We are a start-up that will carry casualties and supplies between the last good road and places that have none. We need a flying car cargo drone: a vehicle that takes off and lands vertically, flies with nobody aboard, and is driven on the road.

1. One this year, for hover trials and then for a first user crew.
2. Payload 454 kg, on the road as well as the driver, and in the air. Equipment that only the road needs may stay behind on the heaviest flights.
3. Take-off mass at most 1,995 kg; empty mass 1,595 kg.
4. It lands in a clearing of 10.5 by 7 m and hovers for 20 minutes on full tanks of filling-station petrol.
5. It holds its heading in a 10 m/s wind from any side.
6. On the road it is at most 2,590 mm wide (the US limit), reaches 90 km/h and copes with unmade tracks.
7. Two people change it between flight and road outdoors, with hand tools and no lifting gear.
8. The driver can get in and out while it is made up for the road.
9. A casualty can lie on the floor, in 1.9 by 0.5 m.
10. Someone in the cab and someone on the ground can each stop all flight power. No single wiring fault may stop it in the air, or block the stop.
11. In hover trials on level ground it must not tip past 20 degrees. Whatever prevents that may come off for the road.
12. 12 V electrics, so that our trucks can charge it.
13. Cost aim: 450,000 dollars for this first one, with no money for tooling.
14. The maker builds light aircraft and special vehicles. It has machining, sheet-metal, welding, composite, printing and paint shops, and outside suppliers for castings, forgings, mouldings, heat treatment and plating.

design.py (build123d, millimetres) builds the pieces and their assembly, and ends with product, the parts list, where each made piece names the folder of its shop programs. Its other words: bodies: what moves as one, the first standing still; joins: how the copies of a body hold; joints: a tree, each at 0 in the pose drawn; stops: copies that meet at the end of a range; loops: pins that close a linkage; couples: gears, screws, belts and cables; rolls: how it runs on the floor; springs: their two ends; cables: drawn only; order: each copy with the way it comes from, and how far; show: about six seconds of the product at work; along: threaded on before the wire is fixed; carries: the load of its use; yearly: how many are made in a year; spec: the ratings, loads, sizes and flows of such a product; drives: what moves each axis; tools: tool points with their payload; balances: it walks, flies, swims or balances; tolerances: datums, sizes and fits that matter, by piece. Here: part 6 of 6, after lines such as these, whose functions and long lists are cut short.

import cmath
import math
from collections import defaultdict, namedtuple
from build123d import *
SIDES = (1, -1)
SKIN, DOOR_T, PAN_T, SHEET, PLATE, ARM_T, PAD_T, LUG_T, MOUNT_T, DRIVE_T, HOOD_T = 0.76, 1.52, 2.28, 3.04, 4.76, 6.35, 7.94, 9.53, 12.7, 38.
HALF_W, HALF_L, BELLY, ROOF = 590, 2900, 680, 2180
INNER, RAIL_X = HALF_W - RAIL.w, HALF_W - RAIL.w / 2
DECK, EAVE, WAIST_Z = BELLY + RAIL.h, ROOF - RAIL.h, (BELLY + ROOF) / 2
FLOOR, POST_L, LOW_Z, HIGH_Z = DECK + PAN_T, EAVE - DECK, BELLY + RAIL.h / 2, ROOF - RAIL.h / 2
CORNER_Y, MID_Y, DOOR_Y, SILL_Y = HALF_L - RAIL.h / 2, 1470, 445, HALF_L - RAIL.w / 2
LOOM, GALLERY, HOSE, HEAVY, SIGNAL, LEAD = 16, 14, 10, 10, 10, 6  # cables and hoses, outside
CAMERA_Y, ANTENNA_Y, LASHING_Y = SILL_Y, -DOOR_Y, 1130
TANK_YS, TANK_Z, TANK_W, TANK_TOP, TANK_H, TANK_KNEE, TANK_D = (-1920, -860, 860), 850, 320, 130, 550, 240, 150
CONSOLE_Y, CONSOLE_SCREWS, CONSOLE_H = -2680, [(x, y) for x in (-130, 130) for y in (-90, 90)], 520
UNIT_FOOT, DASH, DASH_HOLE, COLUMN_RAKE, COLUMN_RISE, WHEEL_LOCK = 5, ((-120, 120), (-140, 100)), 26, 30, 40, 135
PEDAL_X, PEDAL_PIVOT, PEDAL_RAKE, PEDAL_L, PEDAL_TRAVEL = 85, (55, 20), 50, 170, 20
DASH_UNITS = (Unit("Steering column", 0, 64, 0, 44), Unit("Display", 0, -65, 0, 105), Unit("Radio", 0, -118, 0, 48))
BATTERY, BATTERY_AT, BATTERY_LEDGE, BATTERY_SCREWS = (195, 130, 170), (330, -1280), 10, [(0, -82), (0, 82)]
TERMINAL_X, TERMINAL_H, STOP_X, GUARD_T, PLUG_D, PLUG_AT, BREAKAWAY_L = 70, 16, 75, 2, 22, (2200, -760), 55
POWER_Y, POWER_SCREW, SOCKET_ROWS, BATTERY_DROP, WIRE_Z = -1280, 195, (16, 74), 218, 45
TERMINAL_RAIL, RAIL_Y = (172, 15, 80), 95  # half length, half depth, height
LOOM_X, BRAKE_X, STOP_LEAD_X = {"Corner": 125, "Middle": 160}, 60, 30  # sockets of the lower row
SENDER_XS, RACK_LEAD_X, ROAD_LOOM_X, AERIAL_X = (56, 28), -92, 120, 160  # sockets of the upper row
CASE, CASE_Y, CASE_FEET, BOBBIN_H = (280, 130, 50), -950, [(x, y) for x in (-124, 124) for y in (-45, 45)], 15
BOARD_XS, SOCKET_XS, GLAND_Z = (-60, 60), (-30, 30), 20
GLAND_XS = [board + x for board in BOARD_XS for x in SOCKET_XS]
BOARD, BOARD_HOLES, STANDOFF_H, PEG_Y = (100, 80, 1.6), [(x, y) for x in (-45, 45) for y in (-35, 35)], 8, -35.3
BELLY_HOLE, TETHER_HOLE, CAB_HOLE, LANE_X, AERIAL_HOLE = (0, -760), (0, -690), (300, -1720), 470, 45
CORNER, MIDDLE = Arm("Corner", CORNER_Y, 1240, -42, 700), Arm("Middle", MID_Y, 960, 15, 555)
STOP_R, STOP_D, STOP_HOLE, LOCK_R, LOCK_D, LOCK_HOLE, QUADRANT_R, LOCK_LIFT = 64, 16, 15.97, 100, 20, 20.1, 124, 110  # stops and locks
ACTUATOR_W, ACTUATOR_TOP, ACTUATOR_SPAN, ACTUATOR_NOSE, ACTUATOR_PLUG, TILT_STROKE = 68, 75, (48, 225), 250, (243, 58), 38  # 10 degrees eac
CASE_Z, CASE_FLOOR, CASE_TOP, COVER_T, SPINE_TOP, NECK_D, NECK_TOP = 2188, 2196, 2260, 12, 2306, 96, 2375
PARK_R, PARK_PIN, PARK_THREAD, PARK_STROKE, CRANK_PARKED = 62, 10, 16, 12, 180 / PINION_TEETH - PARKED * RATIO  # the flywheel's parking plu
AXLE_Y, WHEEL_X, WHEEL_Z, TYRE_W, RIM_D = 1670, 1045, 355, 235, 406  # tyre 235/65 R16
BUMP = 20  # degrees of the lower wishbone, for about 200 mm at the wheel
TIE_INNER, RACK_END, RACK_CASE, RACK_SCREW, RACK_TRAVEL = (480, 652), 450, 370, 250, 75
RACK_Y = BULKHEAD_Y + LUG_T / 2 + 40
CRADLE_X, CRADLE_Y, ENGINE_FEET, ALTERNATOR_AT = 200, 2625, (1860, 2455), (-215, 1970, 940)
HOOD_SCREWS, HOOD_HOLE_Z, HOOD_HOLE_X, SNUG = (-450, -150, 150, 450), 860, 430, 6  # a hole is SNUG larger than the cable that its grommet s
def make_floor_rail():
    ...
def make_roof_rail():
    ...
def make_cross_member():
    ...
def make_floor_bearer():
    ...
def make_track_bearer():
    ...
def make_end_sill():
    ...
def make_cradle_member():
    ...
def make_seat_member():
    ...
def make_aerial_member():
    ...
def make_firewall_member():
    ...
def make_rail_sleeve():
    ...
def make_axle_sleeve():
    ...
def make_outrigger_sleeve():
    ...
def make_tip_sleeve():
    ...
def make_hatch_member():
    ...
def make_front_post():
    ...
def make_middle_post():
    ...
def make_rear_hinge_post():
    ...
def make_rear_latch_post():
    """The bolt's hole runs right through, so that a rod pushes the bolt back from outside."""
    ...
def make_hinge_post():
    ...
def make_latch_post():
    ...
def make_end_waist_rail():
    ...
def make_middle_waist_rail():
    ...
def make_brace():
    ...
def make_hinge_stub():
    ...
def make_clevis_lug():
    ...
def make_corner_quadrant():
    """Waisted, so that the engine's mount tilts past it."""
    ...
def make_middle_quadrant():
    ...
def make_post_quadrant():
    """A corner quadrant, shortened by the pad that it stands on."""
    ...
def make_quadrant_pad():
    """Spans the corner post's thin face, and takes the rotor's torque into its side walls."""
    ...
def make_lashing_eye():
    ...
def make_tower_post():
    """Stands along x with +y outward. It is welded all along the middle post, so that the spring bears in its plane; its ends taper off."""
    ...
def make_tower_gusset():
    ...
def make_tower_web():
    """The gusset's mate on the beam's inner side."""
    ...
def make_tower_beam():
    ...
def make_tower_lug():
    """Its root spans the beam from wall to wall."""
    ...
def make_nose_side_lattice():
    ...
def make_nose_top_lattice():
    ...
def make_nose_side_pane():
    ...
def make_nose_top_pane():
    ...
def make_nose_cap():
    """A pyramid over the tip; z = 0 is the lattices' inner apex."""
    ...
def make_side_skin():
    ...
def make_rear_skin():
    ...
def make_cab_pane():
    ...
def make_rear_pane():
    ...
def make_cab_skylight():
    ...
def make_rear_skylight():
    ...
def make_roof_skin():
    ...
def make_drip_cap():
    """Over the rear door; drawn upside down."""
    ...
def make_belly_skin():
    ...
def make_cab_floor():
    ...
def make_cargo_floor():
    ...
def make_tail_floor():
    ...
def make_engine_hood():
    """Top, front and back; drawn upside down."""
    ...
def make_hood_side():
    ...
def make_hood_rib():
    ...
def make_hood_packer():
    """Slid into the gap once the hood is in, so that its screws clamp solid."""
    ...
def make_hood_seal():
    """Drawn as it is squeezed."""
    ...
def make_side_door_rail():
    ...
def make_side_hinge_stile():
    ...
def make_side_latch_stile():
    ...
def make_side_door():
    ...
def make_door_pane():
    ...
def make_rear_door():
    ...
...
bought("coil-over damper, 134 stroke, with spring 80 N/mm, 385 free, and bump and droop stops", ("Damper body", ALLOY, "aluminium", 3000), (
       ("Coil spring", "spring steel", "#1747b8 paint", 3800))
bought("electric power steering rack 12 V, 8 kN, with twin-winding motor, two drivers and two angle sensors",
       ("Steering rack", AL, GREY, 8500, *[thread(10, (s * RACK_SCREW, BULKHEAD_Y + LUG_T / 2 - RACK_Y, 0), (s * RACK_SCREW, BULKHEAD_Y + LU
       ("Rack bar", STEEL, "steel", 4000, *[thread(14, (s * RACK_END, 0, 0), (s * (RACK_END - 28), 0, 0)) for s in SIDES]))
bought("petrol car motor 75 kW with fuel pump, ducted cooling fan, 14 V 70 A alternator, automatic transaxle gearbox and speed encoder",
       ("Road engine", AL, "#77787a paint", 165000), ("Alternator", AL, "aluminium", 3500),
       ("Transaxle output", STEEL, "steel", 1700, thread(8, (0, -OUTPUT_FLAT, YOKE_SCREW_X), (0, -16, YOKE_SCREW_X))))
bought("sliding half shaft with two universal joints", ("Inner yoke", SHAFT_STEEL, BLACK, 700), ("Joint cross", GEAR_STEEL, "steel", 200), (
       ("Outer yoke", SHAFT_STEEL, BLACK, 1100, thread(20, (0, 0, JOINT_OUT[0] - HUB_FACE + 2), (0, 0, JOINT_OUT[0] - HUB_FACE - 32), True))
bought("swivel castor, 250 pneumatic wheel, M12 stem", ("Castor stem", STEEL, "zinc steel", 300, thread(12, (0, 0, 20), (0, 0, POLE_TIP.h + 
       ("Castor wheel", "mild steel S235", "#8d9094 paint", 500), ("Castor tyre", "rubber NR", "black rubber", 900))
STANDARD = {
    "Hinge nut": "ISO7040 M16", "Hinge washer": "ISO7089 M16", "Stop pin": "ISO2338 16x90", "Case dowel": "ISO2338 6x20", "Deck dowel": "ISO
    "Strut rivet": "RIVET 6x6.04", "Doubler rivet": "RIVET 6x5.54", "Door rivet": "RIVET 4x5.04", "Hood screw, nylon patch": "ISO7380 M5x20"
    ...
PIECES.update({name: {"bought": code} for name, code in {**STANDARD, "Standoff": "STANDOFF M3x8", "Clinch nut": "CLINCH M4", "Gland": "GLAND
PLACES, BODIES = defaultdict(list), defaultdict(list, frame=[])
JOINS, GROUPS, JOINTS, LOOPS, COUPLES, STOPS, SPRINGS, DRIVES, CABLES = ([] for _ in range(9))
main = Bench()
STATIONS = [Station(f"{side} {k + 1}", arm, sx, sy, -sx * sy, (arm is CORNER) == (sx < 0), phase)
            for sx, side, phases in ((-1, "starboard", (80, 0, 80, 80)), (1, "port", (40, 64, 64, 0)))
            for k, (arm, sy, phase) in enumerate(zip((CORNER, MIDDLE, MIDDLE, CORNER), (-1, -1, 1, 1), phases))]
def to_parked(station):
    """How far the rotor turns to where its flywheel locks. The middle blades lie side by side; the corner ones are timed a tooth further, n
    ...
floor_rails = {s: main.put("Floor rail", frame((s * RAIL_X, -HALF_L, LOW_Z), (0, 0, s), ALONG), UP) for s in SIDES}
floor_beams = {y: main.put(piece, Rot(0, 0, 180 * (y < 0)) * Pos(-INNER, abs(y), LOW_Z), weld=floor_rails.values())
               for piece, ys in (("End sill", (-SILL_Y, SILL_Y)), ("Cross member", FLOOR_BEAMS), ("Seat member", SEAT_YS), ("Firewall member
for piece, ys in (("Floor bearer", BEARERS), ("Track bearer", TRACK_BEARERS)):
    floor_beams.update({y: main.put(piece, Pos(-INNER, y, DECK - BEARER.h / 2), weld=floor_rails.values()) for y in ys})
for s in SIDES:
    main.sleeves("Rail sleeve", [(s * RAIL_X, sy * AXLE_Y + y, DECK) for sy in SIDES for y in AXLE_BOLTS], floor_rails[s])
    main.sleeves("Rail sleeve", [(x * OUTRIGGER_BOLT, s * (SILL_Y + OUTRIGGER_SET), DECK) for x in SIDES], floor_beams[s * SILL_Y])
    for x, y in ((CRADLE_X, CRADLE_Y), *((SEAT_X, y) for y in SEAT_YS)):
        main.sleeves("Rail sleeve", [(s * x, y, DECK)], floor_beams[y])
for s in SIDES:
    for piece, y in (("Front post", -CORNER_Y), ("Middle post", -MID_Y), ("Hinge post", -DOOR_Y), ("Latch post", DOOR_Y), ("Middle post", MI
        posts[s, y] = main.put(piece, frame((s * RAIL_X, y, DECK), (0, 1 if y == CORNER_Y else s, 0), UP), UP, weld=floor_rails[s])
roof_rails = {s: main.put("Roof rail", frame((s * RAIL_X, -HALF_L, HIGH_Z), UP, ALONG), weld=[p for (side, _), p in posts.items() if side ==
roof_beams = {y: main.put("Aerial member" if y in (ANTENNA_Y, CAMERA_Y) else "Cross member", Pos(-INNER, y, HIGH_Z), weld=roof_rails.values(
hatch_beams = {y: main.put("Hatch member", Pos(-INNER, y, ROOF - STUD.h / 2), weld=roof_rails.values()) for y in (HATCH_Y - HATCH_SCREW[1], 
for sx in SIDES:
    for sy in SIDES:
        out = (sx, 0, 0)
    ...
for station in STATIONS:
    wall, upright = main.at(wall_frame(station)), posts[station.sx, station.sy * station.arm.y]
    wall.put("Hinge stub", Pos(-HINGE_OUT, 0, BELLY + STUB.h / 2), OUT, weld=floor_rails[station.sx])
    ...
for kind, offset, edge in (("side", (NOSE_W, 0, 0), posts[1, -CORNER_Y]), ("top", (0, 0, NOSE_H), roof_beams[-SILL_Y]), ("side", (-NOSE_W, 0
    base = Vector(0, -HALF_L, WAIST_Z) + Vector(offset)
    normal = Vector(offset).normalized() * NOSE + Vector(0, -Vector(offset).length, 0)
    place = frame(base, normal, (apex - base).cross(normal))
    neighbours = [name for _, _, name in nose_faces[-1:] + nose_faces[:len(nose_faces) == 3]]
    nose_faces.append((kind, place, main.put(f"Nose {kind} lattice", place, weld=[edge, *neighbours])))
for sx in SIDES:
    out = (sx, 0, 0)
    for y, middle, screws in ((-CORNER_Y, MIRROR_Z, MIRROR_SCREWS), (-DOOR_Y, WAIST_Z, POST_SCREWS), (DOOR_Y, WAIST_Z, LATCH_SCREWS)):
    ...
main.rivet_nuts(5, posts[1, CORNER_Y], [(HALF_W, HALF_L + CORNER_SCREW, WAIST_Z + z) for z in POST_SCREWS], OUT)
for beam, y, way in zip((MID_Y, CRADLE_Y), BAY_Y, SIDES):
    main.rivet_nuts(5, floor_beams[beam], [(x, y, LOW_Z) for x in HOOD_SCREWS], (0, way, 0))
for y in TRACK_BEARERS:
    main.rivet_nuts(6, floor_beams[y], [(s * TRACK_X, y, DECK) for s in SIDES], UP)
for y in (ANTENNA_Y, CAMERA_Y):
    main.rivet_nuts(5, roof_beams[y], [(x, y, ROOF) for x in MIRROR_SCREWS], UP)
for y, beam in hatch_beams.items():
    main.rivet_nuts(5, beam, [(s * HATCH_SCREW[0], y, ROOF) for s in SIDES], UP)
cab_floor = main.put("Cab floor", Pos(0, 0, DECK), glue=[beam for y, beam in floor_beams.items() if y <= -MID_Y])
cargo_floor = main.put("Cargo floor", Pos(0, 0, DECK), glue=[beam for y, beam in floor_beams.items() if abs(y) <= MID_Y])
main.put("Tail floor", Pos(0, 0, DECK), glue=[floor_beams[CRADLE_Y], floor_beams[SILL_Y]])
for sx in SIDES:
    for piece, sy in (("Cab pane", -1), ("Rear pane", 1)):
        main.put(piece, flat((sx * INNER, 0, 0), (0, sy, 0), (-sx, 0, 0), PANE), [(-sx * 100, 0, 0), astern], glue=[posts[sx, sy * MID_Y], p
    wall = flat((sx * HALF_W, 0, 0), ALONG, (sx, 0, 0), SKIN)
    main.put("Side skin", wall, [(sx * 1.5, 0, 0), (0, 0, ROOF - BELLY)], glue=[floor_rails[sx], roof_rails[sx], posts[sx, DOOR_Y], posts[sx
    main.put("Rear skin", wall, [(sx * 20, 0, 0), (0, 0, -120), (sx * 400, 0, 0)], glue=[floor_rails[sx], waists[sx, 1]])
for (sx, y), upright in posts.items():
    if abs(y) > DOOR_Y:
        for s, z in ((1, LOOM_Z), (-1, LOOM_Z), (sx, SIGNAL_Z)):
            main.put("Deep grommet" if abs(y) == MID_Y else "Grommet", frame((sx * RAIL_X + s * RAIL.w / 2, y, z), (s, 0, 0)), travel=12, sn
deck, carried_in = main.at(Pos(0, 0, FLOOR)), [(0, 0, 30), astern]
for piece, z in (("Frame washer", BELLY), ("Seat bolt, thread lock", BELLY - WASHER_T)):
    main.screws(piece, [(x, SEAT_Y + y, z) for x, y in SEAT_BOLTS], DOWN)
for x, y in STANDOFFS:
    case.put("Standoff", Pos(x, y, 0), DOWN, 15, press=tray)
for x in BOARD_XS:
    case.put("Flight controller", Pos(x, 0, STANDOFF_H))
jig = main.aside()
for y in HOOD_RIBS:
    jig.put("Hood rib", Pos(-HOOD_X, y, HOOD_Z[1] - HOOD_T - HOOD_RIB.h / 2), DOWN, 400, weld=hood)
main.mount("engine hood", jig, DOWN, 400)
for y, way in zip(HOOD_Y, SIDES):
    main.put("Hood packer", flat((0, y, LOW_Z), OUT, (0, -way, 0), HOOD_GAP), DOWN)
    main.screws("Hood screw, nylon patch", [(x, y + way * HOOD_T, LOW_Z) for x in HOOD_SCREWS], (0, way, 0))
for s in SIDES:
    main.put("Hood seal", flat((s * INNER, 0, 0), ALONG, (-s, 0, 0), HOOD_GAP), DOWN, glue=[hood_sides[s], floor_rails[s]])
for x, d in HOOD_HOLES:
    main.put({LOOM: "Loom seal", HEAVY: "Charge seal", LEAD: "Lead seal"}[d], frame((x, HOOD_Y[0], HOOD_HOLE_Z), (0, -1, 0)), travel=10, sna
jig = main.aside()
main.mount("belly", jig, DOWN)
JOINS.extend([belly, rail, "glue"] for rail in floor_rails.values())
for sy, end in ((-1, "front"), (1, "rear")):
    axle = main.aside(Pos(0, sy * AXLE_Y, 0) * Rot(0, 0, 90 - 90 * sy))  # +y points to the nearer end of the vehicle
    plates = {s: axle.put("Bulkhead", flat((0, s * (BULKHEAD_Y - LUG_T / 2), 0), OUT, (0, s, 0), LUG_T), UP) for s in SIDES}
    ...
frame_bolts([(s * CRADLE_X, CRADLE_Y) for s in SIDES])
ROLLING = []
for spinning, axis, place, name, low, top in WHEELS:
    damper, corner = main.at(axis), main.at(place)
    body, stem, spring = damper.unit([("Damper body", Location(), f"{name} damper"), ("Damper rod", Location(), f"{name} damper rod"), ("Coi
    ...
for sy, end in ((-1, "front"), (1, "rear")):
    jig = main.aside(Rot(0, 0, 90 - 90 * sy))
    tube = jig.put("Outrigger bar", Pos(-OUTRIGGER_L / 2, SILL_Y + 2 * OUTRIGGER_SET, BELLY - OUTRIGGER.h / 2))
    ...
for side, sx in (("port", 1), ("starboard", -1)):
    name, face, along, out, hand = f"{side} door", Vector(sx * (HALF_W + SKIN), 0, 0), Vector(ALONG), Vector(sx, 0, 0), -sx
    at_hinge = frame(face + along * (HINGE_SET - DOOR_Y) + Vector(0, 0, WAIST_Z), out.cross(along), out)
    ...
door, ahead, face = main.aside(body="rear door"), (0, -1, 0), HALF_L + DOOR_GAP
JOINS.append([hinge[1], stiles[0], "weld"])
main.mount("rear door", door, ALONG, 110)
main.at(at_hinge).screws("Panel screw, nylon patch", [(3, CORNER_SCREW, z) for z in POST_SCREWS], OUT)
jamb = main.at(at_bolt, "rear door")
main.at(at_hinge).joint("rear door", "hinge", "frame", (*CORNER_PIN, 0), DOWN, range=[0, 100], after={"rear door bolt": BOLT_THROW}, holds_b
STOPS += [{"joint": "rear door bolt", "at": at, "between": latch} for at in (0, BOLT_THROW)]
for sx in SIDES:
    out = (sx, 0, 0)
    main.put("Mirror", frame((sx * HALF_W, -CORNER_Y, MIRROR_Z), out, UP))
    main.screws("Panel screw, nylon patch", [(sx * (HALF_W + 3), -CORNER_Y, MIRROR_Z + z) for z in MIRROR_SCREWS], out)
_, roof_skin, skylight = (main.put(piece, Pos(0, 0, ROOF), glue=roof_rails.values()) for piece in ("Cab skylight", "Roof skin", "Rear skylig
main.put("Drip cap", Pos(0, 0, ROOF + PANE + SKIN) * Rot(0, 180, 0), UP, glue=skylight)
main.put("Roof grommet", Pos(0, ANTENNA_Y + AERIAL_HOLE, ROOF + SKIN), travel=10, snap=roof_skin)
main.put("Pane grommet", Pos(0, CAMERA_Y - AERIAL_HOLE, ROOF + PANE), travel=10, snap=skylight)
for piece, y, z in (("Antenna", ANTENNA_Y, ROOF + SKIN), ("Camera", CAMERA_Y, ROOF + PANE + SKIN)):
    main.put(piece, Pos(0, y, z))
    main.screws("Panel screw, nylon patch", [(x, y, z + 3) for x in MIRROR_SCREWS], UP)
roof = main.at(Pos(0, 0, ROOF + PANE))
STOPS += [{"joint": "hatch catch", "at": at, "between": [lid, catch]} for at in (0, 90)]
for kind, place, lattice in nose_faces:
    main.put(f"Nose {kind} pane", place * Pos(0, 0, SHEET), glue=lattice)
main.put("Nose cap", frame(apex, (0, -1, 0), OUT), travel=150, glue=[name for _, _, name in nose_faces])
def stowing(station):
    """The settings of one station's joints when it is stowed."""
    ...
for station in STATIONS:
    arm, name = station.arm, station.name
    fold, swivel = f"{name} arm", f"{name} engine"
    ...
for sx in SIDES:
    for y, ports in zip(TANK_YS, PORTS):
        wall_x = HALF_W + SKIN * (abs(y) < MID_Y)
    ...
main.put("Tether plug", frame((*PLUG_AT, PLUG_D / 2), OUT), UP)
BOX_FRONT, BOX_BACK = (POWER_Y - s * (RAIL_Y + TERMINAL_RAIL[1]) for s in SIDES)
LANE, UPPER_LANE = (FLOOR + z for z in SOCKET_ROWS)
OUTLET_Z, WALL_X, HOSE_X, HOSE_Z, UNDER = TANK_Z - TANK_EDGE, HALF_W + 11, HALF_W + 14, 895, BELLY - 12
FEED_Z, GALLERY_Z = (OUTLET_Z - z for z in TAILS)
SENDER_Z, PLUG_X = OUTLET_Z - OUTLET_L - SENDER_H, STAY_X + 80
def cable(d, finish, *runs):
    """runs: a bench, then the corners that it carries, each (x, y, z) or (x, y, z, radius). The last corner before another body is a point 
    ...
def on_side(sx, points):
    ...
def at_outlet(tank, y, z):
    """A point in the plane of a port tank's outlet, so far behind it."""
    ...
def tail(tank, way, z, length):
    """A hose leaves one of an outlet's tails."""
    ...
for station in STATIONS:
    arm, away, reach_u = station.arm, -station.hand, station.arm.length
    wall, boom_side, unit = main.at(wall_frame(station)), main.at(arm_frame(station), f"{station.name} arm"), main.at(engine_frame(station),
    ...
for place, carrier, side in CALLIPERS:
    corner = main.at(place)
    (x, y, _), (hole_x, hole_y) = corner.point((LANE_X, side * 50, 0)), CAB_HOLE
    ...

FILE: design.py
for s in SIDES:
    # A gallery with a cock at each end of each hose keeps the three tanks of a side level. Each engine draws from the nearest tank through an anti-siphon valve of its own,
    # so that a cut feed hose drains nothing and starves one lift engine at most.
    x, y, _ = at_outlet(2, 0, 0)
    cable(HOSE, "black rubber", (main, *on_side(s, [*tail(2, -1, FEED_Z, 105), (x + 80, y - 105, FEED_Z - 10), (x + 80, y + 70, LOW_Z), (HOSE_X, y + 220, LOW_Z - 10), (HOSE_X, MID_Y - 170, LOW_Z - 10), (HOSE_X, MID_Y - 90, UNDER - 16),
                                                    (300, MID_Y - 90, UNDER - 10), (300, MID_Y + 45, UNDER - 10), (300, MID_Y + 45, 985), (300, 1970, 985)])))
    cable(GALLERY, "black rubber", (main, *on_side(s, tail(0, 1, GALLERY_Z, 80) + [(WALL_X, TANK_YS[0] + 160, GALLERY_Z), (WALL_X, TANK_YS[1] - 190, GALLERY_Z)] + tail(1, -1, GALLERY_Z, 80)[::-1])))
    cable(GALLERY, "black rubber", (main, *on_side(s, tail(1, 1, GALLERY_Z, 80) + [(WALL_X, TANK_YS[1] + 230, LOW_Z), (WALL_X, TANK_YS[2] - 230, LOW_Z)] + tail(2, -1, GALLERY_Z, 80)[::-1])))
    for tank, socket, (x, y) in zip((1, 2), SENDER_XS, ((11, -3), (8, 6))):
        y += BELLY_HOLE[1]
        cable(LEAD, "black rubber", (main, *on_side(s, [(socket, BOX_BACK, UPPER_LANE), (socket, y - 90, UPPER_LANE), (x, y, UPPER_LANE), (x, y, UNDER - 18), (400, TANK_YS[tank] + 6, UNDER), at_outlet(tank, 6, UNDER), at_outlet(tank, 6, SENDER_Z)])))
    onward = [(WALL_X - 4, TANK_YS[1] - 200, GALLERY_Z - 18), (WALL_X - 4, TANK_YS[0] + 90, GALLERY_Z - 18)]  # the front tank's sender shares the middle one's lead
    cable(LEAD, "black rubber", (main, *on_side(s, [at_outlet(1, -6, SENDER_Z), at_outlet(1, -6, SENDER_Z - 28), *onward, at_outlet(0, 0, SENDER_Z - 28), at_outlet(0, 0, SENDER_Z)])))
    # Each battery's plus goes to its contactor and its minus to the front rail; short links join the modules to each other and to the rails
    plate, top, inside = main.at(Pos(0, POWER_Y, FLOOR + PAD_T + WIRE_Z)), BATTERY[2] + TERMINAL_H - PAD_T - WIRE_Z, RAIL_Y - TERMINAL_RAIL[1]
    for pole, finish, (end, y) in ((1, "red plastic", (172, 35)), (-1, "black rubber", (TERMINAL_RAIL[0], -RAIL_Y))):
        x = BATTERY_AT[0] + pole * TERMINAL_X
        cable(HEAVY, finish, (plate, *on_side(s, [(x, 0, top), (x, 0, top + 45), (BATTERY_DROP, y, top + 45), (BATTERY_DROP, y, 0), (end, y, 0)])))
    for d, finish, x, a, b in ((HEAVY, "red plastic", 140, 67, inside), (4, "grey plastic", 140, 3, -30), (HEAVY, "red plastic", 98, inside, -30), (SIGNAL, "grey plastic", 84, inside, -30), (HEAVY, "black rubber", 120, -66, -inside),
                               (LEAD, "grey plastic", 62, 60, inside), (LEAD, "grey plastic", 62, -10, -30), (LOOM, "black rubber", 38, inside, -inside), (HEAVY, "red plastic", 15, 45, inside)):
        cable(d, finish, (plate, (s * x, a, 0), (s * x, b, 0)))
    cable(HEAVY if s > 0 else 4, "red plastic" if s > 0 else "black rubber", (plate, (0, s * 45, 0), (0, s * inside, 0)))
for x in GLAND_XS:
    z = FLOOR + BOBBIN_H + GLAND_Z
    cable(LEAD, "grey plastic", (main, (x, BOX_BACK, z), (x, CASE_Y - CASE[1] / 2 + 6, z), (x, CASE_Y - BOARD[1] / 2, z - 5), (x, CASE_Y - BOARD[1] / 2 + 8, z - 8)))
y, motor = BELLY_HOLE[1] - 9, (207, RACK_Y - AXLE_Y + 95, TIE_INNER[1] - 12)
cable(HEAVY, "black rubber", (main, (RACK_LEAD_X, BOX_BACK, UPPER_LANE), (RACK_LEAD_X, y - 100, UPPER_LANE), (0, y - 75, FLOOR + 45), (0, y, FLOOR + 45), (0, y, motor[2]), (motor[0], y - 300, motor[2]), motor))
desk, (column, display, radio) = main.at(Pos(0, CONSOLE_Y, FLOOR)), (unit.y for unit in DASH_UNITS)
cable(HEAVY, "black rubber", (main, (0, BOX_FRONT, LANE)), (desk, (0, column + 8, SOCKET_ROWS[0]), (0, column + 8, CONSOLE_H)))
for a, b in ((column - 32, display + 15), (display - 15, radio + 18)):
    cable(LEAD, "black rubber", (desk, (0, a, CONSOLE_H + 14), (0, b, CONSOLE_H + 14)))
for s in SIDES:
    y, z = PEDAL_PIVOT
    cable(4, "black rubber", (desk, *on_side(s, [(PEDAL_X - 30, y + 10, PAD_T + z), (22, y + 10, PAD_T + z), (8, column + 8, 110), (8, column + 8, CONSOLE_H)])))
for s, finish in ((1, "red plastic"), (-1, "black rubber")):  # stop button and key switch
    cable(LEAD, finish, (main, *on_side(s, [(STOP_LEAD_X, BOX_FRONT, LANE), (STOP_LEAD_X, CONSOLE_Y, LANE), (STOP_LEAD_X, CONSOLE_Y, FLOOR + 380), (STOP_X, CONSOLE_Y, FLOOR + 450),
                                            (STOP_X, CONSOLE_Y, FLOOR + CONSOLE_H - 15 + GUARD_T * (s > 0))])))
x, y, z = ALTERNATOR_AT
cable(HEAVY, "red plastic", (main, (-ROAD_LOOM_X, BOX_BACK, UPPER_LANE), (-ROAD_LOOM_X, BOX_BACK + 80, UPPER_LANE), (-300, BOX_BACK + 80, UPPER_LANE), (-300, -850, LANE), (-300, MID_Y - 220, LANE),
                             (x, MID_Y - 80, HOOD_HOLE_Z), (x, MID_Y + 120, HOOD_HOLE_Z), (x, MID_Y + 260, z), (x, y - ALTERNATOR_L, z)))
cable(LOOM, "black rubber", (main, (ROAD_LOOM_X, BOX_BACK, UPPER_LANE), (ROAD_LOOM_X, BOX_BACK + 80, UPPER_LANE), (300, BOX_BACK + 80, UPPER_LANE), (300, -850, LANE), (300, MID_Y - 80, LANE),
                             (0, MID_Y - 80, HOOD_HOLE_Z), (0, MID_Y + 60, HOOD_HOLE_Z)))
for s, y, way, stalk in ((1, ANTENNA_Y, 1, 12), (-1, CAMERA_Y, -1, 8)):
    hole, high, turn = y + way * AERIAL_HOLE, EAVE - 10, BOX_BACK + 40
    cable(4, "black rubber", (main, *on_side(s, [(AERIAL_X, BOX_BACK, UPPER_LANE), (AERIAL_X, turn, UPPER_LANE), (INNER - 8, turn, UPPER_LANE), (INNER - 8, turn, high), (3, turn, high)]),
                              (0, hole, high), (0, hole, ROOF + 30), (0, y + way * stalk, ROOF + 30)))
y = BELLY_HOLE[1] + 11
cable(LEAD, "black rubber", (main, (0, BOX_BACK, UPPER_LANE), (0, y, UPPER_LANE), (0, y, DECK - 30), (*TETHER_HOLE, DECK - 50), (*TETHER_HOLE, BELLY - SKIN + 8)))
cable(LEAD, "black rubber", (main, (*TETHER_HOLE, BELLY - SKIN - BREAKAWAY_L), (*TETHER_HOLE, 380, 300), (1300, PLUG_AT[1], PLUG_D / 2, 1500), (*PLUG_AT, PLUG_D / 2)))



def rotors(turns):
    return {f"{s.name} rotor": to_parked(s) + (360 if s.belt else -360) * turns for s in STATIONS}


def each(part, value):
    return {f"{s.name} {part}": value for s in STATIONS}


def yaw(share):
    """The front engines lean to one side, and the rear ones to the other; their swivels stay pinned."""
    return {f"{s.name} {part}": value for s in STATIONS if s.arm is CORNER for part, value in (("tilt actuator", share * s.hand * TILT_STROKE), ("engine", 0))}

def wishbones(angle):
    return {joint["name"]: angle for joint in JOINTS if joint["name"].endswith("lower wishbone")}


SETTLED = wishbones(0.3)  # just off their rebound stops
SHOW = [{"move": {**rotors(1), **each("throttle", 20), **yaw(1)}, "seconds": 0.6, "steady": True},
        {"move": {**rotors(3), **yaw(-1)}, "seconds": 1, "steady": True},
        {"move": {**rotors(4), **each("throttle", -60), **yaw(0), **wishbones(BUMP * 0.6)}, "seconds": 0.7},
        {"move": {**each("rotor lock", PARK_STROKE), **each("fold lock", LOCK_LIFT), **each("swivel lock", LOCK_LIFT), **SETTLED}, "seconds": 0.4},
        *({"move": {joint: value for s in STATIONS if s.arm is arm for joint, value in stowing(s).items()}, "seconds": 1} for arm in (MIDDLE, CORNER)),
        {"move": {**each("fold lock", 0), **each("swivel lock", 0), **SETTLED, "steering": 0.8 * RACK_TRAVEL, "steering input": 0.8 * WHEEL_LOCK}, "seconds": 0.4},
        {"move": {**SETTLED, "steering": 0, "steering input": 0, "drive pedal": PEDAL_TRAVEL / 2, "roll": 1500}, "seconds": 1.2}]


def copies(name, piece):
    return [place * piece for place in PLACES[name]]


if __name__ == "__main__":
    assembly = Compound(children=[
        *copies("Floor rail", make_floor_rail()),  # Floor rail
        *copies("Roof rail", make_roof_rail()),  # Roof rail
        *copies("Cross member", make_cross_member()),  # Cross member
        *copies("End sill", make_end_sill()),  # End sill
        *copies("Cradle member", make_cradle_member()),  # Cradle member
        *copies("Seat member", make_seat_member()),  # Seat member
        *copies("Aerial member", make_aerial_member()),  # Aerial member
        *copies("Firewall member", make_firewall_member()),  # Firewall member
        *copies("Hatch member", make_hatch_member()),  # Hatch member
        *copies("Floor bearer", make_floor_bearer()),  # Floor bearer
        *copies("Track bearer", make_track_bearer()),  # Track bearer
        *copies("Rail sleeve", make_rail_sleeve()),  # Rail sleeve
        *copies("Front post", make_front_post()),  # Front post
        *copies("Middle post", make_middle_post()),  # Middle post
        *copies("Rear hinge post", make_rear_hinge_post()),  # Rear hinge post
        *copies("Rear latch post", make_rear_latch_post()),  # Rear latch post
        *copies("Hinge post", make_hinge_post()),  # Hinge post
        *copies("Latch post", make_latch_post()),  # Latch post
        *copies("End waist rail", make_end_waist_rail()),  # End waist rail
        *copies("Middle waist rail", make_middle_waist_rail()),  # Middle waist rail
        *copies("Brace", make_brace()),  # Brace
        *copies("Hinge stub", make_hinge_stub()),  # Hinge stub
        *copies("Clevis lug", make_clevis_lug()),  # Clevis lug
        *copies("Corner quadrant", make_corner_quadrant()),  # Corner quadrant
        *copies("Middle quadrant", make_middle_quadrant()),  # Middle quadrant
        *copies("Post quadrant", make_post_quadrant()),  # Post quadrant
        *copies("Quadrant pad", make_quadrant_pad()),  # Quadrant pad
        *copies("Lashing eye", make_lashing_eye()),  # Lashing eye
        *copies("Tower post", make_tower_post()),  # Tower post
        *copies("Tower web", make_tower_web()),  # Tower web
        *copies("Tower gusset", make_tower_gusset()),  # Tower gusset
        *copies("Tower beam", make_tower_beam()),  # Tower beam
        *copies("Tower lug", make_tower_lug()),  # Tower lug
        *copies("Corner boom", make_corner_boom()),  # Corner boom
        *copies("Middle boom", make_middle_boom()),  # Middle boom
        *copies("Corner strut", make_corner_strut()),  # Corner strut
        *copies("Middle strut", make_middle_strut()),  # Middle strut
        *copies("Corner tip gusset", make_corner_tip_gusset()),  # Corner tip gusset
        *copies("Middle tip gusset", make_middle_tip_gusset()),  # Middle tip gusset
        *copies("Corner foot gusset", make_corner_foot_gusset()),  # Corner foot gusset
        *copies("Middle foot gusset", make_middle_foot_gusset()),  # Middle foot gusset
        *copies("Bracket stub", make_bracket_stub()),  # Bracket stub
        *copies("Outer gusset", make_outer_gusset()),  # Outer gusset
        *copies("Inner gusset", make_inner_gusset()),  # Inner gusset
        *copies("Outer lobe", make_outer_lobe()),  # Outer lobe
        *copies("Inner lobe", make_inner_lobe()),  # Inner lobe
        *copies("Foot", make_foot()),  # Foot
        *copies("Hinge block", make_hinge_block()),  # Hinge block
        *copies("Swivel block", make_swivel_block()),  # Swivel block
        *copies("Mount plate", make_mount_plate()),  # Mount plate
        *copies("Tilt plate", make_tilt_plate()),  # Tilt plate
        *copies("Tilt cheek", make_tilt_cheek()),  # Tilt cheek
        *copies("Horn lug", make_horn_lug()),  # Horn lug
        *copies("Tilt knuckle", make_tilt_knuckle()),  # Tilt knuckle
        *copies("Swivel lug", make_swivel_lug()),  # Swivel lug
        *copies("Tank boss", make_tank_boss()),  # Tank boss
        *copies("Door rail", make_door_rail()),  # Door rail
        *copies("Hinge stile", make_hinge_stile()),  # Hinge stile
        *copies("Latch stile", make_latch_stile()),  # Latch stile
        *copies("Side door rail", make_side_door_rail()),  # Side door rail
        *copies("Side hinge stile", make_side_hinge_stile()),  # Side hinge stile
        *copies("Side latch stile", make_side_latch_stile()),  # Side latch stile
        *copies("Nose side lattice", make_nose_side_lattice()),  # Nose side lattice
        *copies("Nose top lattice", make_nose_top_lattice()),  # Nose top lattice
        *copies("Side skin", make_side_skin()),  # Side skin
        *copies("Rear skin", make_rear_skin()),  # Rear skin
        *copies("Roof skin", make_roof_skin()),  # Roof skin
        *copies("Drip cap", make_drip_cap()),  # Drip cap
        *copies("Belly skin", make_belly_skin()),  # Belly skin
        *copies("Side door", make_side_door()),  # Side door
        *copies("Rear door", make_rear_door()),  # Rear door
        *copies("Tank pan", make_tank_pan()),  # Tank pan
        *copies("Tank back", make_tank_back()),  # Tank back
        *copies("Cab floor", make_cab_floor()),  # Cab floor
        *copies("Cargo floor", make_cargo_floor()),  # Cargo floor
        *copies("Tail floor", make_tail_floor()),  # Tail floor
        *copies("Tread plate", make_tread_plate()),  # Tread plate
        *copies("Controller tray", make_controller_tray()),  # Controller tray
        *copies("Controller lid", make_controller_lid()),  # Controller lid
        *copies("Battery clamp", make_battery_clamp()),  # Battery clamp
        *copies("Nose side pane", make_nose_side_pane()),  # Nose side pane
        *copies("Nose top pane", make_nose_top_pane()),  # Nose top pane
        *copies("Cab pane", make_cab_pane()),  # Cab pane
        *copies("Rear pane", make_rear_pane()),  # Rear pane
        *copies("Door pane", make_door_pane()),  # Door pane
        *copies("Cab skylight", make_cab_skylight()),  # Cab skylight
        *copies("Rear skylight", make_rear_skylight()),  # Rear skylight
        *copies("Nose cap", make_nose_cap()),  # Nose cap
        *copies("Engine hood", make_engine_hood()),  # Engine hood
        *copies("Hood side", make_hood_side()),  # Hood side
        *copies("Hood rib", make_hood_rib()),  # Hood rib
        *copies("Hood packer", make_hood_packer()),  # Hood packer
        *copies("Hood seal", make_hood_seal()),  # Hood seal
        *copies("Thick washer", make_thick_washer()),  # Thick washer
        *copies("Mount washer", make_mount_washer()),  # Mount washer
        *copies("Shaft washer", make_shaft_washer()),  # Shaft washer
        *copies("Flight controller", make_flight_controller()),  # Flight controller
        *copies("Hinge pin", make_hinge_pin()),  # Hinge pin
        *copies("Tilt pin", make_tilt_pin()),  # Tilt pin
        *copies("Drum axle", make_drum_axle()),  # Drum axle
        *copies("Rotor shaft", make_rotor_shaft()),  # Rotor shaft
        *copies("Rotor flange", make_rotor_flange()),  # Rotor flange
        *copies("Crank pulley", make_crank_pulley()),  # Crank pulley
        *copies("Pulley flange", make_pulley_flange()),  # Pulley flange
        *copies("Drum liner", make_drum_liner()),  # Drum liner
        *copies("Exhaust loop", make_exhaust_loop()),  # Exhaust loop
        *copies("Silencer stay", make_silencer_stay()),  # Silencer stay
        *copies("Drum", make_drum()),  # Drum
        *copies("Drive plate", make_drive_plate()),  # Drive plate
        *copies("Gear case", make_gear_case()),  # Gear case
        *copies("Gear cover", make_gear_cover()),  # Gear cover
        *copies("Bearing spacer", make_bearing_spacer()),  # Bearing spacer
        *copies("Arm sleeve", make_arm_sleeve()),  # Arm sleeve
        *copies("Pinion", make_pinion()),  # Pinion
        *copies("Gear wheel", make_gear_wheel()),  # Gear wheel
        *copies("Bulkhead", make_bulkhead()),  # Bulkhead
        *copies("Axle tube", make_axle_tube()),  # Axle tube
        *copies("Axle tie", make_axle_tie()),  # Axle tie
        *copies("Axle sleeve", make_axle_sleeve()),  # Axle sleeve
        *copies("Cradle rail", make_cradle_rail()),  # Cradle rail
        *copies("Toe block", make_toe_block()),  # Toe block
        *copies("Wishbone eye", make_wishbone_eye()),  # Wishbone eye
        *copies("Wishbone nose", make_wishbone_nose()),  # Wishbone nose
        *copies("Lower leg", make_lower_leg()),  # Lower leg
        *copies("Upper leg", make_upper_leg()),  # Upper leg
        *copies("Wishbone lug", make_wishbone_lug()),  # Wishbone lug
        *copies("Steering arm", make_steering_arm()),  # Steering arm
        *copies("Upright", make_upright()),  # Upright
        *copies("Outrigger bar", make_outrigger_bar()),  # Outrigger bar
        *copies("Outrigger sleeve", make_outrigger_sleeve()),  # Outrigger sleeve
        *copies("Outrigger doubler", make_outrigger_doubler()),  # Outrigger doubler
        *copies("Outrigger pole", make_outrigger_pole()),  # Outrigger pole
        *copies("Outrigger tip", make_outrigger_tip()),  # Outrigger tip
        *copies("Tip sleeve", make_tip_sleeve()),  # Tip sleeve
        *copies("Lift engine", make_lift_engine()),  # Lift engine
        *copies("Crankshaft", make_crankshaft()),  # Crankshaft
        *copies("Intake", make_intake()),  # Intake
        *copies("Throttle spindle", make_throttle_spindle()),  # Throttle spindle
        *copies("Air filter", make_air_filter()),  # Air filter
        *copies("Throttle servo", make_throttle_servo()),  # Throttle servo
        *copies("Throttle shaft", make_throttle_shaft()),  # Throttle shaft
        *copies("Plunger body", make_plunger_body()),  # Plunger body
        *copies("Plunger pin", make_plunger_pin()),  # Plunger pin
        *copies("Left silencer", make_left_silencer()),  # Left silencer
        *copies("Right silencer", make_right_silencer()),  # Right silencer
        *copies("Silencer band", make_silencer_band()),  # Silencer band
        *copies("Exhaust clamp", make_exhaust_clamp()),  # Exhaust clamp
        *copies("Propeller hub", make_propeller_hub()),  # Propeller hub
        *copies("CCW blade", make_ccw_blade()),  # CCW blade
        *copies("CW blade", make_cw_blade()),  # CW blade
        *copies("Isolator", make_isolator()),  # Isolator
        *copies("Bearing inner", make_bearing_inner()),  # Bearing inner
        *copies("Bearing outer", make_bearing_outer()),  # Bearing outer
        *copies("Pinion bearing inner", make_pinion_bearing_inner()),  # Pinion bearing inner
        *copies("Pinion bearing outer", make_pinion_bearing_outer()),  # Pinion bearing outer
        *copies("Belt", make_belt()),  # Belt
        *copies("Key", make_key()),  # Key
        *copies("Shaft seal", make_shaft_seal()),  # Shaft seal
        *copies("Crank seal", make_crank_seal()),  # Crank seal
        *copies("Bonded seal", make_bonded_seal()),  # Bonded seal
        *copies("Breather", make_breather()),  # Breather
        *copies("Oil plug", make_oil_plug()),  # Oil plug
        *copies("Hinge bush", make_hinge_bush()),  # Hinge bush
        *copies("Foot bush", make_foot_bush()),  # Foot bush
        *copies("Pivot bush", make_pivot_bush()),  # Pivot bush
        *copies("Lock pin", make_lock_pin()),  # Lock pin
        *copies("Oil tank", make_oil_tank()),  # Oil tank
        *copies("Regulator", make_regulator()),  # Regulator
        *copies("Fuel pump", make_fuel_pump()),  # Fuel pump
        *copies("Fuel filter", make_fuel_filter()),  # Fuel filter
        *copies("Loom joiner", make_loom_joiner()),  # Loom joiner
        *copies("Boom tie", make_boom_tie()),  # Boom tie
        *copies("Strut tie", make_strut_tie()),  # Strut tie
        *copies("Tilt actuator", make_tilt_actuator()),  # Tilt actuator
        *copies("Tilt rod", make_tilt_rod()),  # Tilt rod
        *copies("Tilt ball", make_tilt_ball()),  # Tilt ball
        *copies("Tilt bolt", make_tilt_bolt()),  # Tilt bolt
        *copies("Hinge leaf", make_hinge_leaf()),  # Hinge leaf
        *copies("Hinge flap", make_hinge_flap()),  # Hinge flap
        *copies("Corner leaf", make_corner_leaf()),  # Corner leaf
        *copies("Corner flap", make_corner_flap()),  # Corner flap
        *copies("Bolt barrel", make_bolt_barrel()),  # Bolt barrel
        *copies("Door bolt", make_door_bolt()),  # Door bolt
        *copies("Door seal", make_door_seal()),  # Door seal
        *copies("Port latch base", make_port_latch_base()),  # Port latch base
        *copies("Starboard latch base", make_starboard_latch_base()),  # Starboard latch base
        *copies("Side latch handle", make_side_latch_handle()),  # Side latch handle
        *copies("Door pull", make_door_pull()),  # Door pull
        *copies("Inside handle", make_inside_handle()),  # Inside handle
        *copies("Hatch frame", make_hatch_frame()),  # Hatch frame
        *copies("Hatch lid", make_hatch_lid()),  # Hatch lid
        *copies("Hatch catch", make_hatch_catch()),  # Hatch catch
        *copies("Mirror", make_mirror()),  # Mirror
        *copies("Camera", make_camera()),  # Camera
        *copies("Antenna", make_antenna()),  # Antenna
        *copies("Filler cap", make_filler_cap()),  # Filler cap
        *copies("Tank outlet", make_tank_outlet()),  # Tank outlet
        *copies("Level sender", make_level_sender()),  # Level sender
        *copies("Fuel cock", make_fuel_cock()),  # Fuel cock
        *copies("Check valve", make_check_valve()),  # Check valve
        *copies("Port plug", make_port_plug()),  # Port plug
        *copies("Seat", make_seat()),  # Seat
        *copies("Console base", make_console_base()),  # Console base
        *copies("Console post", make_console_post()),  # Console post
        *copies("Dash plate", make_dash_plate()),  # Dash plate
        *copies("Steering column", make_steering_column()),  # Steering column
        *copies("Steering wheel", make_steering_wheel()),  # Steering wheel
        *copies("Display", make_display()),  # Display
        *copies("Radio", make_radio()),  # Radio
        *copies("Pedal base", make_pedal_base()),  # Pedal base
        *copies("Pedal", make_pedal()),  # Pedal
        *copies("Stop button", make_stop_button()),  # Stop button
        *copies("Stop guard", make_stop_guard()),  # Stop guard
        *copies("Key switch", make_key_switch()),  # Key switch
        *copies("Battery", make_battery()),  # Battery
        *copies("Power plate", make_power_plate()),  # Power plate
        *copies("Terminal rail", make_terminal_rail()),  # Terminal rail
        *copies("Contactor", make_contactor()),  # Contactor
        *copies("Power module", make_power_module()),  # Power module
        *copies("Safety relay", make_safety_relay()),  # Safety relay
        *copies("Charge splitter", make_charge_splitter()),  # Charge splitter
        *copies("Tread post", make_tread_post()),  # Tread post
        *copies("Bobbin", make_bobbin()),  # Bobbin
        *copies("Floor track", make_floor_track()),  # Floor track
        *copies("Grommet", make_grommet()),  # Grommet
        *copies("Deep grommet", make_deep_grommet()),  # Deep grommet
        *copies("Floor grommet", make_floor_grommet()),  # Floor grommet
        *copies("Sheet grommet", make_sheet_grommet()),  # Sheet grommet
        *copies("Roof grommet", make_roof_grommet()),  # Roof grommet
        *copies("Pane grommet", make_pane_grommet()),  # Pane grommet
        *copies("Loom seal", make_loom_seal()),  # Loom seal
        *copies("Charge seal", make_charge_seal()),  # Charge seal
        *copies("Lead seal", make_lead_seal()),  # Lead seal
        *copies("Rivet nut M5", make_rivet_nut_m5()),  # Rivet nut M5
        *copies("Rivet nut M6", make_rivet_nut_m6()),  # Rivet nut M6
        *copies("Tether plug", make_tether_plug()),  # Tether plug
        *copies("Tether socket", make_tether_socket()),  # Tether socket
        *copies("Breakaway plug", make_breakaway_plug()),  # Breakaway plug
        *copies("Shoulder screw, thread lock", make_shoulder_screw()),  # Shoulder screw, thread lock
        *copies("Pole bolt", make_pole_bolt()),  # Pole bolt
        *copies("Tip bolt", make_tip_bolt()),  # Tip bolt
        *copies("Tower bolt", make_tower_bolt()),  # Tower bolt

        *copies("Damper bolt", make_damper_bolt()),  # Damper bolt
        *copies("Steering bolt", make_steering_bolt()),  # Steering bolt
        *copies("Ball bolt", make_ball_bolt()),  # Ball bolt
        *copies("Rod end", make_rod_end()),  # Rod end
        *copies("Rod end ball", make_rod_end_ball()),  # Rod end ball
        *copies("Tie rod", make_tie_rod()),  # Tie rod
        *copies("Tie rod ball", make_tie_rod_ball()),  # Tie rod ball
        *copies("Tie rod stud", make_tie_rod_stud()),  # Tie rod stud
        *copies("Hub bearing", make_hub_bearing()),  # Hub bearing
        *copies("Hub", make_hub()),  # Hub
        *copies("Brake disc", make_brake_disc()),  # Brake disc
        *copies("Calliper", make_calliper()),  # Calliper
        *copies("Rim", make_rim()),  # Rim
        *copies("Tyre", make_tyre()),  # Tyre
        *copies("Damper body", make_damper_body()),  # Damper body
        *copies("Damper rod", make_damper_rod()),  # Damper rod
        *copies("Coil spring", make_coil_spring()),  # Coil spring
        *copies("Steering rack", make_steering_rack()),  # Steering rack
        *copies("Rack bar", make_rack_bar()),  # Rack bar
        *copies("Road engine", make_road_engine()),  # Road engine
        *copies("Alternator", make_alternator()),  # Alternator
        *copies("Transaxle output", make_transaxle_output()),  # Transaxle output
        *copies("Inner yoke", make_inner_yoke()),  # Inner yoke
        *copies("Joint cross", make_joint_cross()),  # Joint cross
        *copies("Shaft tube", make_shaft_tube()),  # Shaft tube
        *copies("Slip shaft", make_slip_shaft()),  # Slip shaft
        *copies("Outer yoke", make_outer_yoke()),  # Outer yoke
        *copies("Castor stem", make_castor_stem()),  # Castor stem
        *copies("Castor fork", make_castor_fork()),  # Castor fork
        *copies("Castor wheel", make_castor_wheel()),  # Castor wheel
        *copies("Castor tyre", make_castor_tyre()),  # Castor tyre
        *copies("Hinge nut", standard(STANDARD["Hinge nut"])),  # Hinge nut
        *copies("Yoke screw, thread lock", standard(STANDARD["Yoke screw, thread lock"])),  # Yoke screw, thread lock
        *copies("Unit screw, thread lock", standard(STANDARD["Unit screw, thread lock"])),  # Unit screw, thread lock
        *copies("Hinge washer", standard(STANDARD["Hinge washer"])),  # Hinge washer
        *copies("Stop pin", standard(STANDARD["Stop pin"])),  # Stop pin
        *copies("Case dowel", standard(STANDARD["Case dowel"])),  # Case dowel
        *copies("Deck dowel", standard(STANDARD["Deck dowel"])),  # Deck dowel
        *copies("Tower rivet", standard(STANDARD["Tower rivet"])),  # Tower rivet
        *copies("Gusset rivet", standard(STANDARD["Gusset rivet"])),  # Gusset rivet
        *copies("Strut rivet", standard(STANDARD["Strut rivet"])),  # Strut rivet
        *copies("Doubler rivet", standard(STANDARD["Doubler rivet"])),  # Doubler rivet
        *copies("Door rivet", standard(STANDARD["Door rivet"])),  # Door rivet
        *copies("Frame washer", standard(STANDARD["Frame washer"])),  # Frame washer
        *copies("Battery screw, thread lock", standard(STANDARD["Battery screw, thread lock"])),  # Battery screw, thread lock
        *copies("Panel screw, nylon patch", standard(STANDARD["Panel screw, nylon patch"])),  # Panel screw, nylon patch
        *copies("Plate screw, thread lock", standard(STANDARD["Plate screw, thread lock"])),  # Plate screw, thread lock
        *copies("Tray screw, thread lock", standard(STANDARD["Tray screw, thread lock"])),  # Tray screw, thread lock
        *copies("Lid screw, thread lock", standard(STANDARD["Lid screw, thread lock"])),  # Lid screw, thread lock
        *copies("Board screw, thread lock", standard(STANDARD["Board screw, thread lock"])),  # Board screw, thread lock
        *copies("Seat bolt, thread lock", standard(STANDARD["Seat bolt, thread lock"])),  # Seat bolt, thread lock
        *copies("Arm screw, thread lock", standard(STANDARD["Arm screw, thread lock"])),  # Arm screw, thread lock
        *copies("Mount screw, thread lock", standard(STANDARD["Mount screw, thread lock"])),  # Mount screw, thread lock
        *copies("Servo screw, thread lock", standard(STANDARD["Servo screw, thread lock"])),  # Servo screw, thread lock
        *copies("Stay screw, thread lock", standard(STANDARD["Stay screw, thread lock"])),  # Stay screw, thread lock
        *copies("Drive plate screw, thread lock", standard(STANDARD["Drive plate screw, thread lock"])),  # Drive plate screw, thread lock
        *copies("Draw screw, nylon patch", standard(STANDARD["Draw screw, nylon patch"])),  # Draw screw, nylon patch
        *copies("Crank screw, thread lock", standard(STANDARD["Crank screw, thread lock"])),  # Crank screw, thread lock
        *copies("Case screw, thread lock", standard(STANDARD["Case screw, thread lock"])),  # Case screw, thread lock
        *copies("Cover screw, thread lock", standard(STANDARD["Cover screw, thread lock"])),  # Cover screw, thread lock
        *copies("Propeller screw, thread lock", standard(STANDARD["Propeller screw, thread lock"])),  # Propeller screw, thread lock
        *copies("Calliper screw, thread lock", standard(STANDARD["Calliper screw, thread lock"])),  # Calliper screw, thread lock
        *copies("Hub screw, thread lock", standard(STANDARD["Hub screw, thread lock"])),  # Hub screw, thread lock
        *copies("Rack screw, thread lock", standard(STANDARD["Rack screw, thread lock"])),  # Rack screw, thread lock
        *copies("Engine bolt", standard(STANDARD["Engine bolt"])),  # Engine bolt
        *copies("Hood screw, nylon patch", standard(STANDARD["Hood screw, nylon patch"])),  # Hood screw, nylon patch
        *copies("Flange screw, thread lock", standard(STANDARD["Flange screw, thread lock"])),  # Flange screw, thread lock
        *copies("Frame bolt", standard(STANDARD["Frame bolt"])),  # Frame bolt
        *copies("Gland nut", standard(STANDARD["Gland nut"])),  # Gland nut
        *copies("Wheel nut", standard(STANDARD["Wheel nut"])),  # Wheel nut
        *copies("Lock nut M6", standard(STANDARD["Lock nut M6"])),  # Lock nut M6
        *copies("Lock nut M8", standard(STANDARD["Lock nut M8"])),  # Lock nut M8
        *copies("Lock nut M10", standard(STANDARD["Lock nut M10"])),  # Lock nut M10
        *copies("Lock nut M12", standard(STANDARD["Lock nut M12"])),  # Lock nut M12
        *copies("Shaft nut", standard(STANDARD["Shaft nut"])),  # Shaft nut
        *copies("Standoff", make_standoff()),  # Standoff
        *copies("Clinch nut", make_clinch_nut()),  # Clinch nut
        *copies("Gland", make_gland()),  # Gland
    ])

product = {
    "name": "Roadable eight-rotor aircraft",
    "yearly": 1,
    "pieces": PIECES,
    "bodies": BODIES,
    "joins": JOINS,
    # The lock pins are checked by eye before flight: no switch watches them. Stowed engines stand in front of the side doors, and the way in and out is then the rear door, or the roof hatch if the road engine burns.
    # For the road each propeller is turned by hand until its plunger drops into the flywheel. Of two middle arms, the one whose blade lies inboard folds first; the corner arms follow.
    # Heading: the corner engines lean 10 degrees each way, which gives 6 kN m in the hover. They stand upright before an arm folds.
    "joints": JOINTS,
    "stops": STOPS,
    "loops": LOOPS,
    "couples": COUPLES,
    "springs": SPRINGS,
    "drives": DRIVES,
    "balances": True,
    "rolls": {"along": [0, -1, 0], "wheels": ROLLING},
    # Take-off is limited to the gross mass of 1995 kg: that leaves 270 kg for fuel and load with the road gear on, and the whole payload with it unbolted, which must wait for skids.
    "tools": [{"on": "Cargo floor-1", "at": [0, 0, FLOOR], "payload_kg": 454}],
    "carries": [{"on": ["Seat-1"], "newtons": 1000}, {"on": ["Cargo floor-1"], "newtons": 4450}],
    # Supply: two 12 V rails, A and B, each with its own 35 Ah battery (300 A when cranking), contactor, power module, fuses and CAN bus on the power plate. Four generators of 20 A charge each, through the regulators on the booms.
    # On the road the 70 A alternator charges both, on its own lead and through the charge splitter, against a mean draw of 30 A; the batteries give the peaks, and the display warns if a rail isn't charging.
    # Lift engines x 8: starter 120 A, ignition and injection 8 A, crank encoder and throttle servo 3 A on the engine's own controller, fuel pump 5 A. If its rail fails, an engine runs on its own generator.
    # Each has a power loom up its strut, and a signal loom under its boom with both buses and both run lines. Its plunger's sensor blocks the starter while the flywheel is locked, and the road gears while it is free.
    # Tilt actuators x 4: 3 A holding and 22 A at the peak, which the battery gives. Driver, encoder and brake are built in; one lead from the corner's loom plug brings power, both buses and the run lines. Without them it brakes.
    # Steering rack: 2 x 25 A, a winding, driver and angle sensor on each rail. Brake callipers x 4: 15 A each, from H-bridges in the power modules, one diagonal on each rail.
    # Road engine: starter 150 A on rail A; controller, pump and speed encoder 10 A, on both rails through diodes; one loom. Level senders x 6: inputs of the power modules, shown on the display.
    # Flight controllers x 2, one on each rail and bus: 0.2 A, fused at 1 A, on one lead; CAN and its channel's run line, which reads 0 V when stopped or broken, on the other. The engines follow B when A falls silent.
    # Steering input, pedals, display and radio 3 A on one daisy-chained lead, and receiver with compass 0.1 A, on both rails and buses. Camera 0.3 A.
    # Stop circuit, energised to run: each engine's ignition and pump are fed through two relays in parallel, which run lines A and B hold in. It stops, without software, when both lines are dead.
    # Each channel's safety relay reads its own screened pair to the stop button and to the ground crew's switch: 4k7 is run, 9k4 (its break contact open) is stop. Either switch drops both lines at once.
    # A dead rail drops its own line at once. A short or a broken core starts a landing, and drops that line 20 s later. The other channel keeps all engines running, and still stops them.
    # The key switch arms the lift engines or the road engine. The tether is read in flight only, and is unplugged for the road; for free flight a plug with the two resistors takes its place.
    "cables": CABLES,
    # The dowel holes are reamed in the set-up that bores the bearing seats.
    "tolerances": {piece: {"features": [{"at": [x, y, CASE_TOP + way * 5], "d": 6, "position": 0.04} for x, y, *_ in COVER_DOWELS]} for piece, way in (("Gear case", -1), ("Gear cover", 1))},
    "order": GROUPS + main.steps,
    "show": SHOW,
    "spec": {"grams": 1595000, "volts": 12},
}
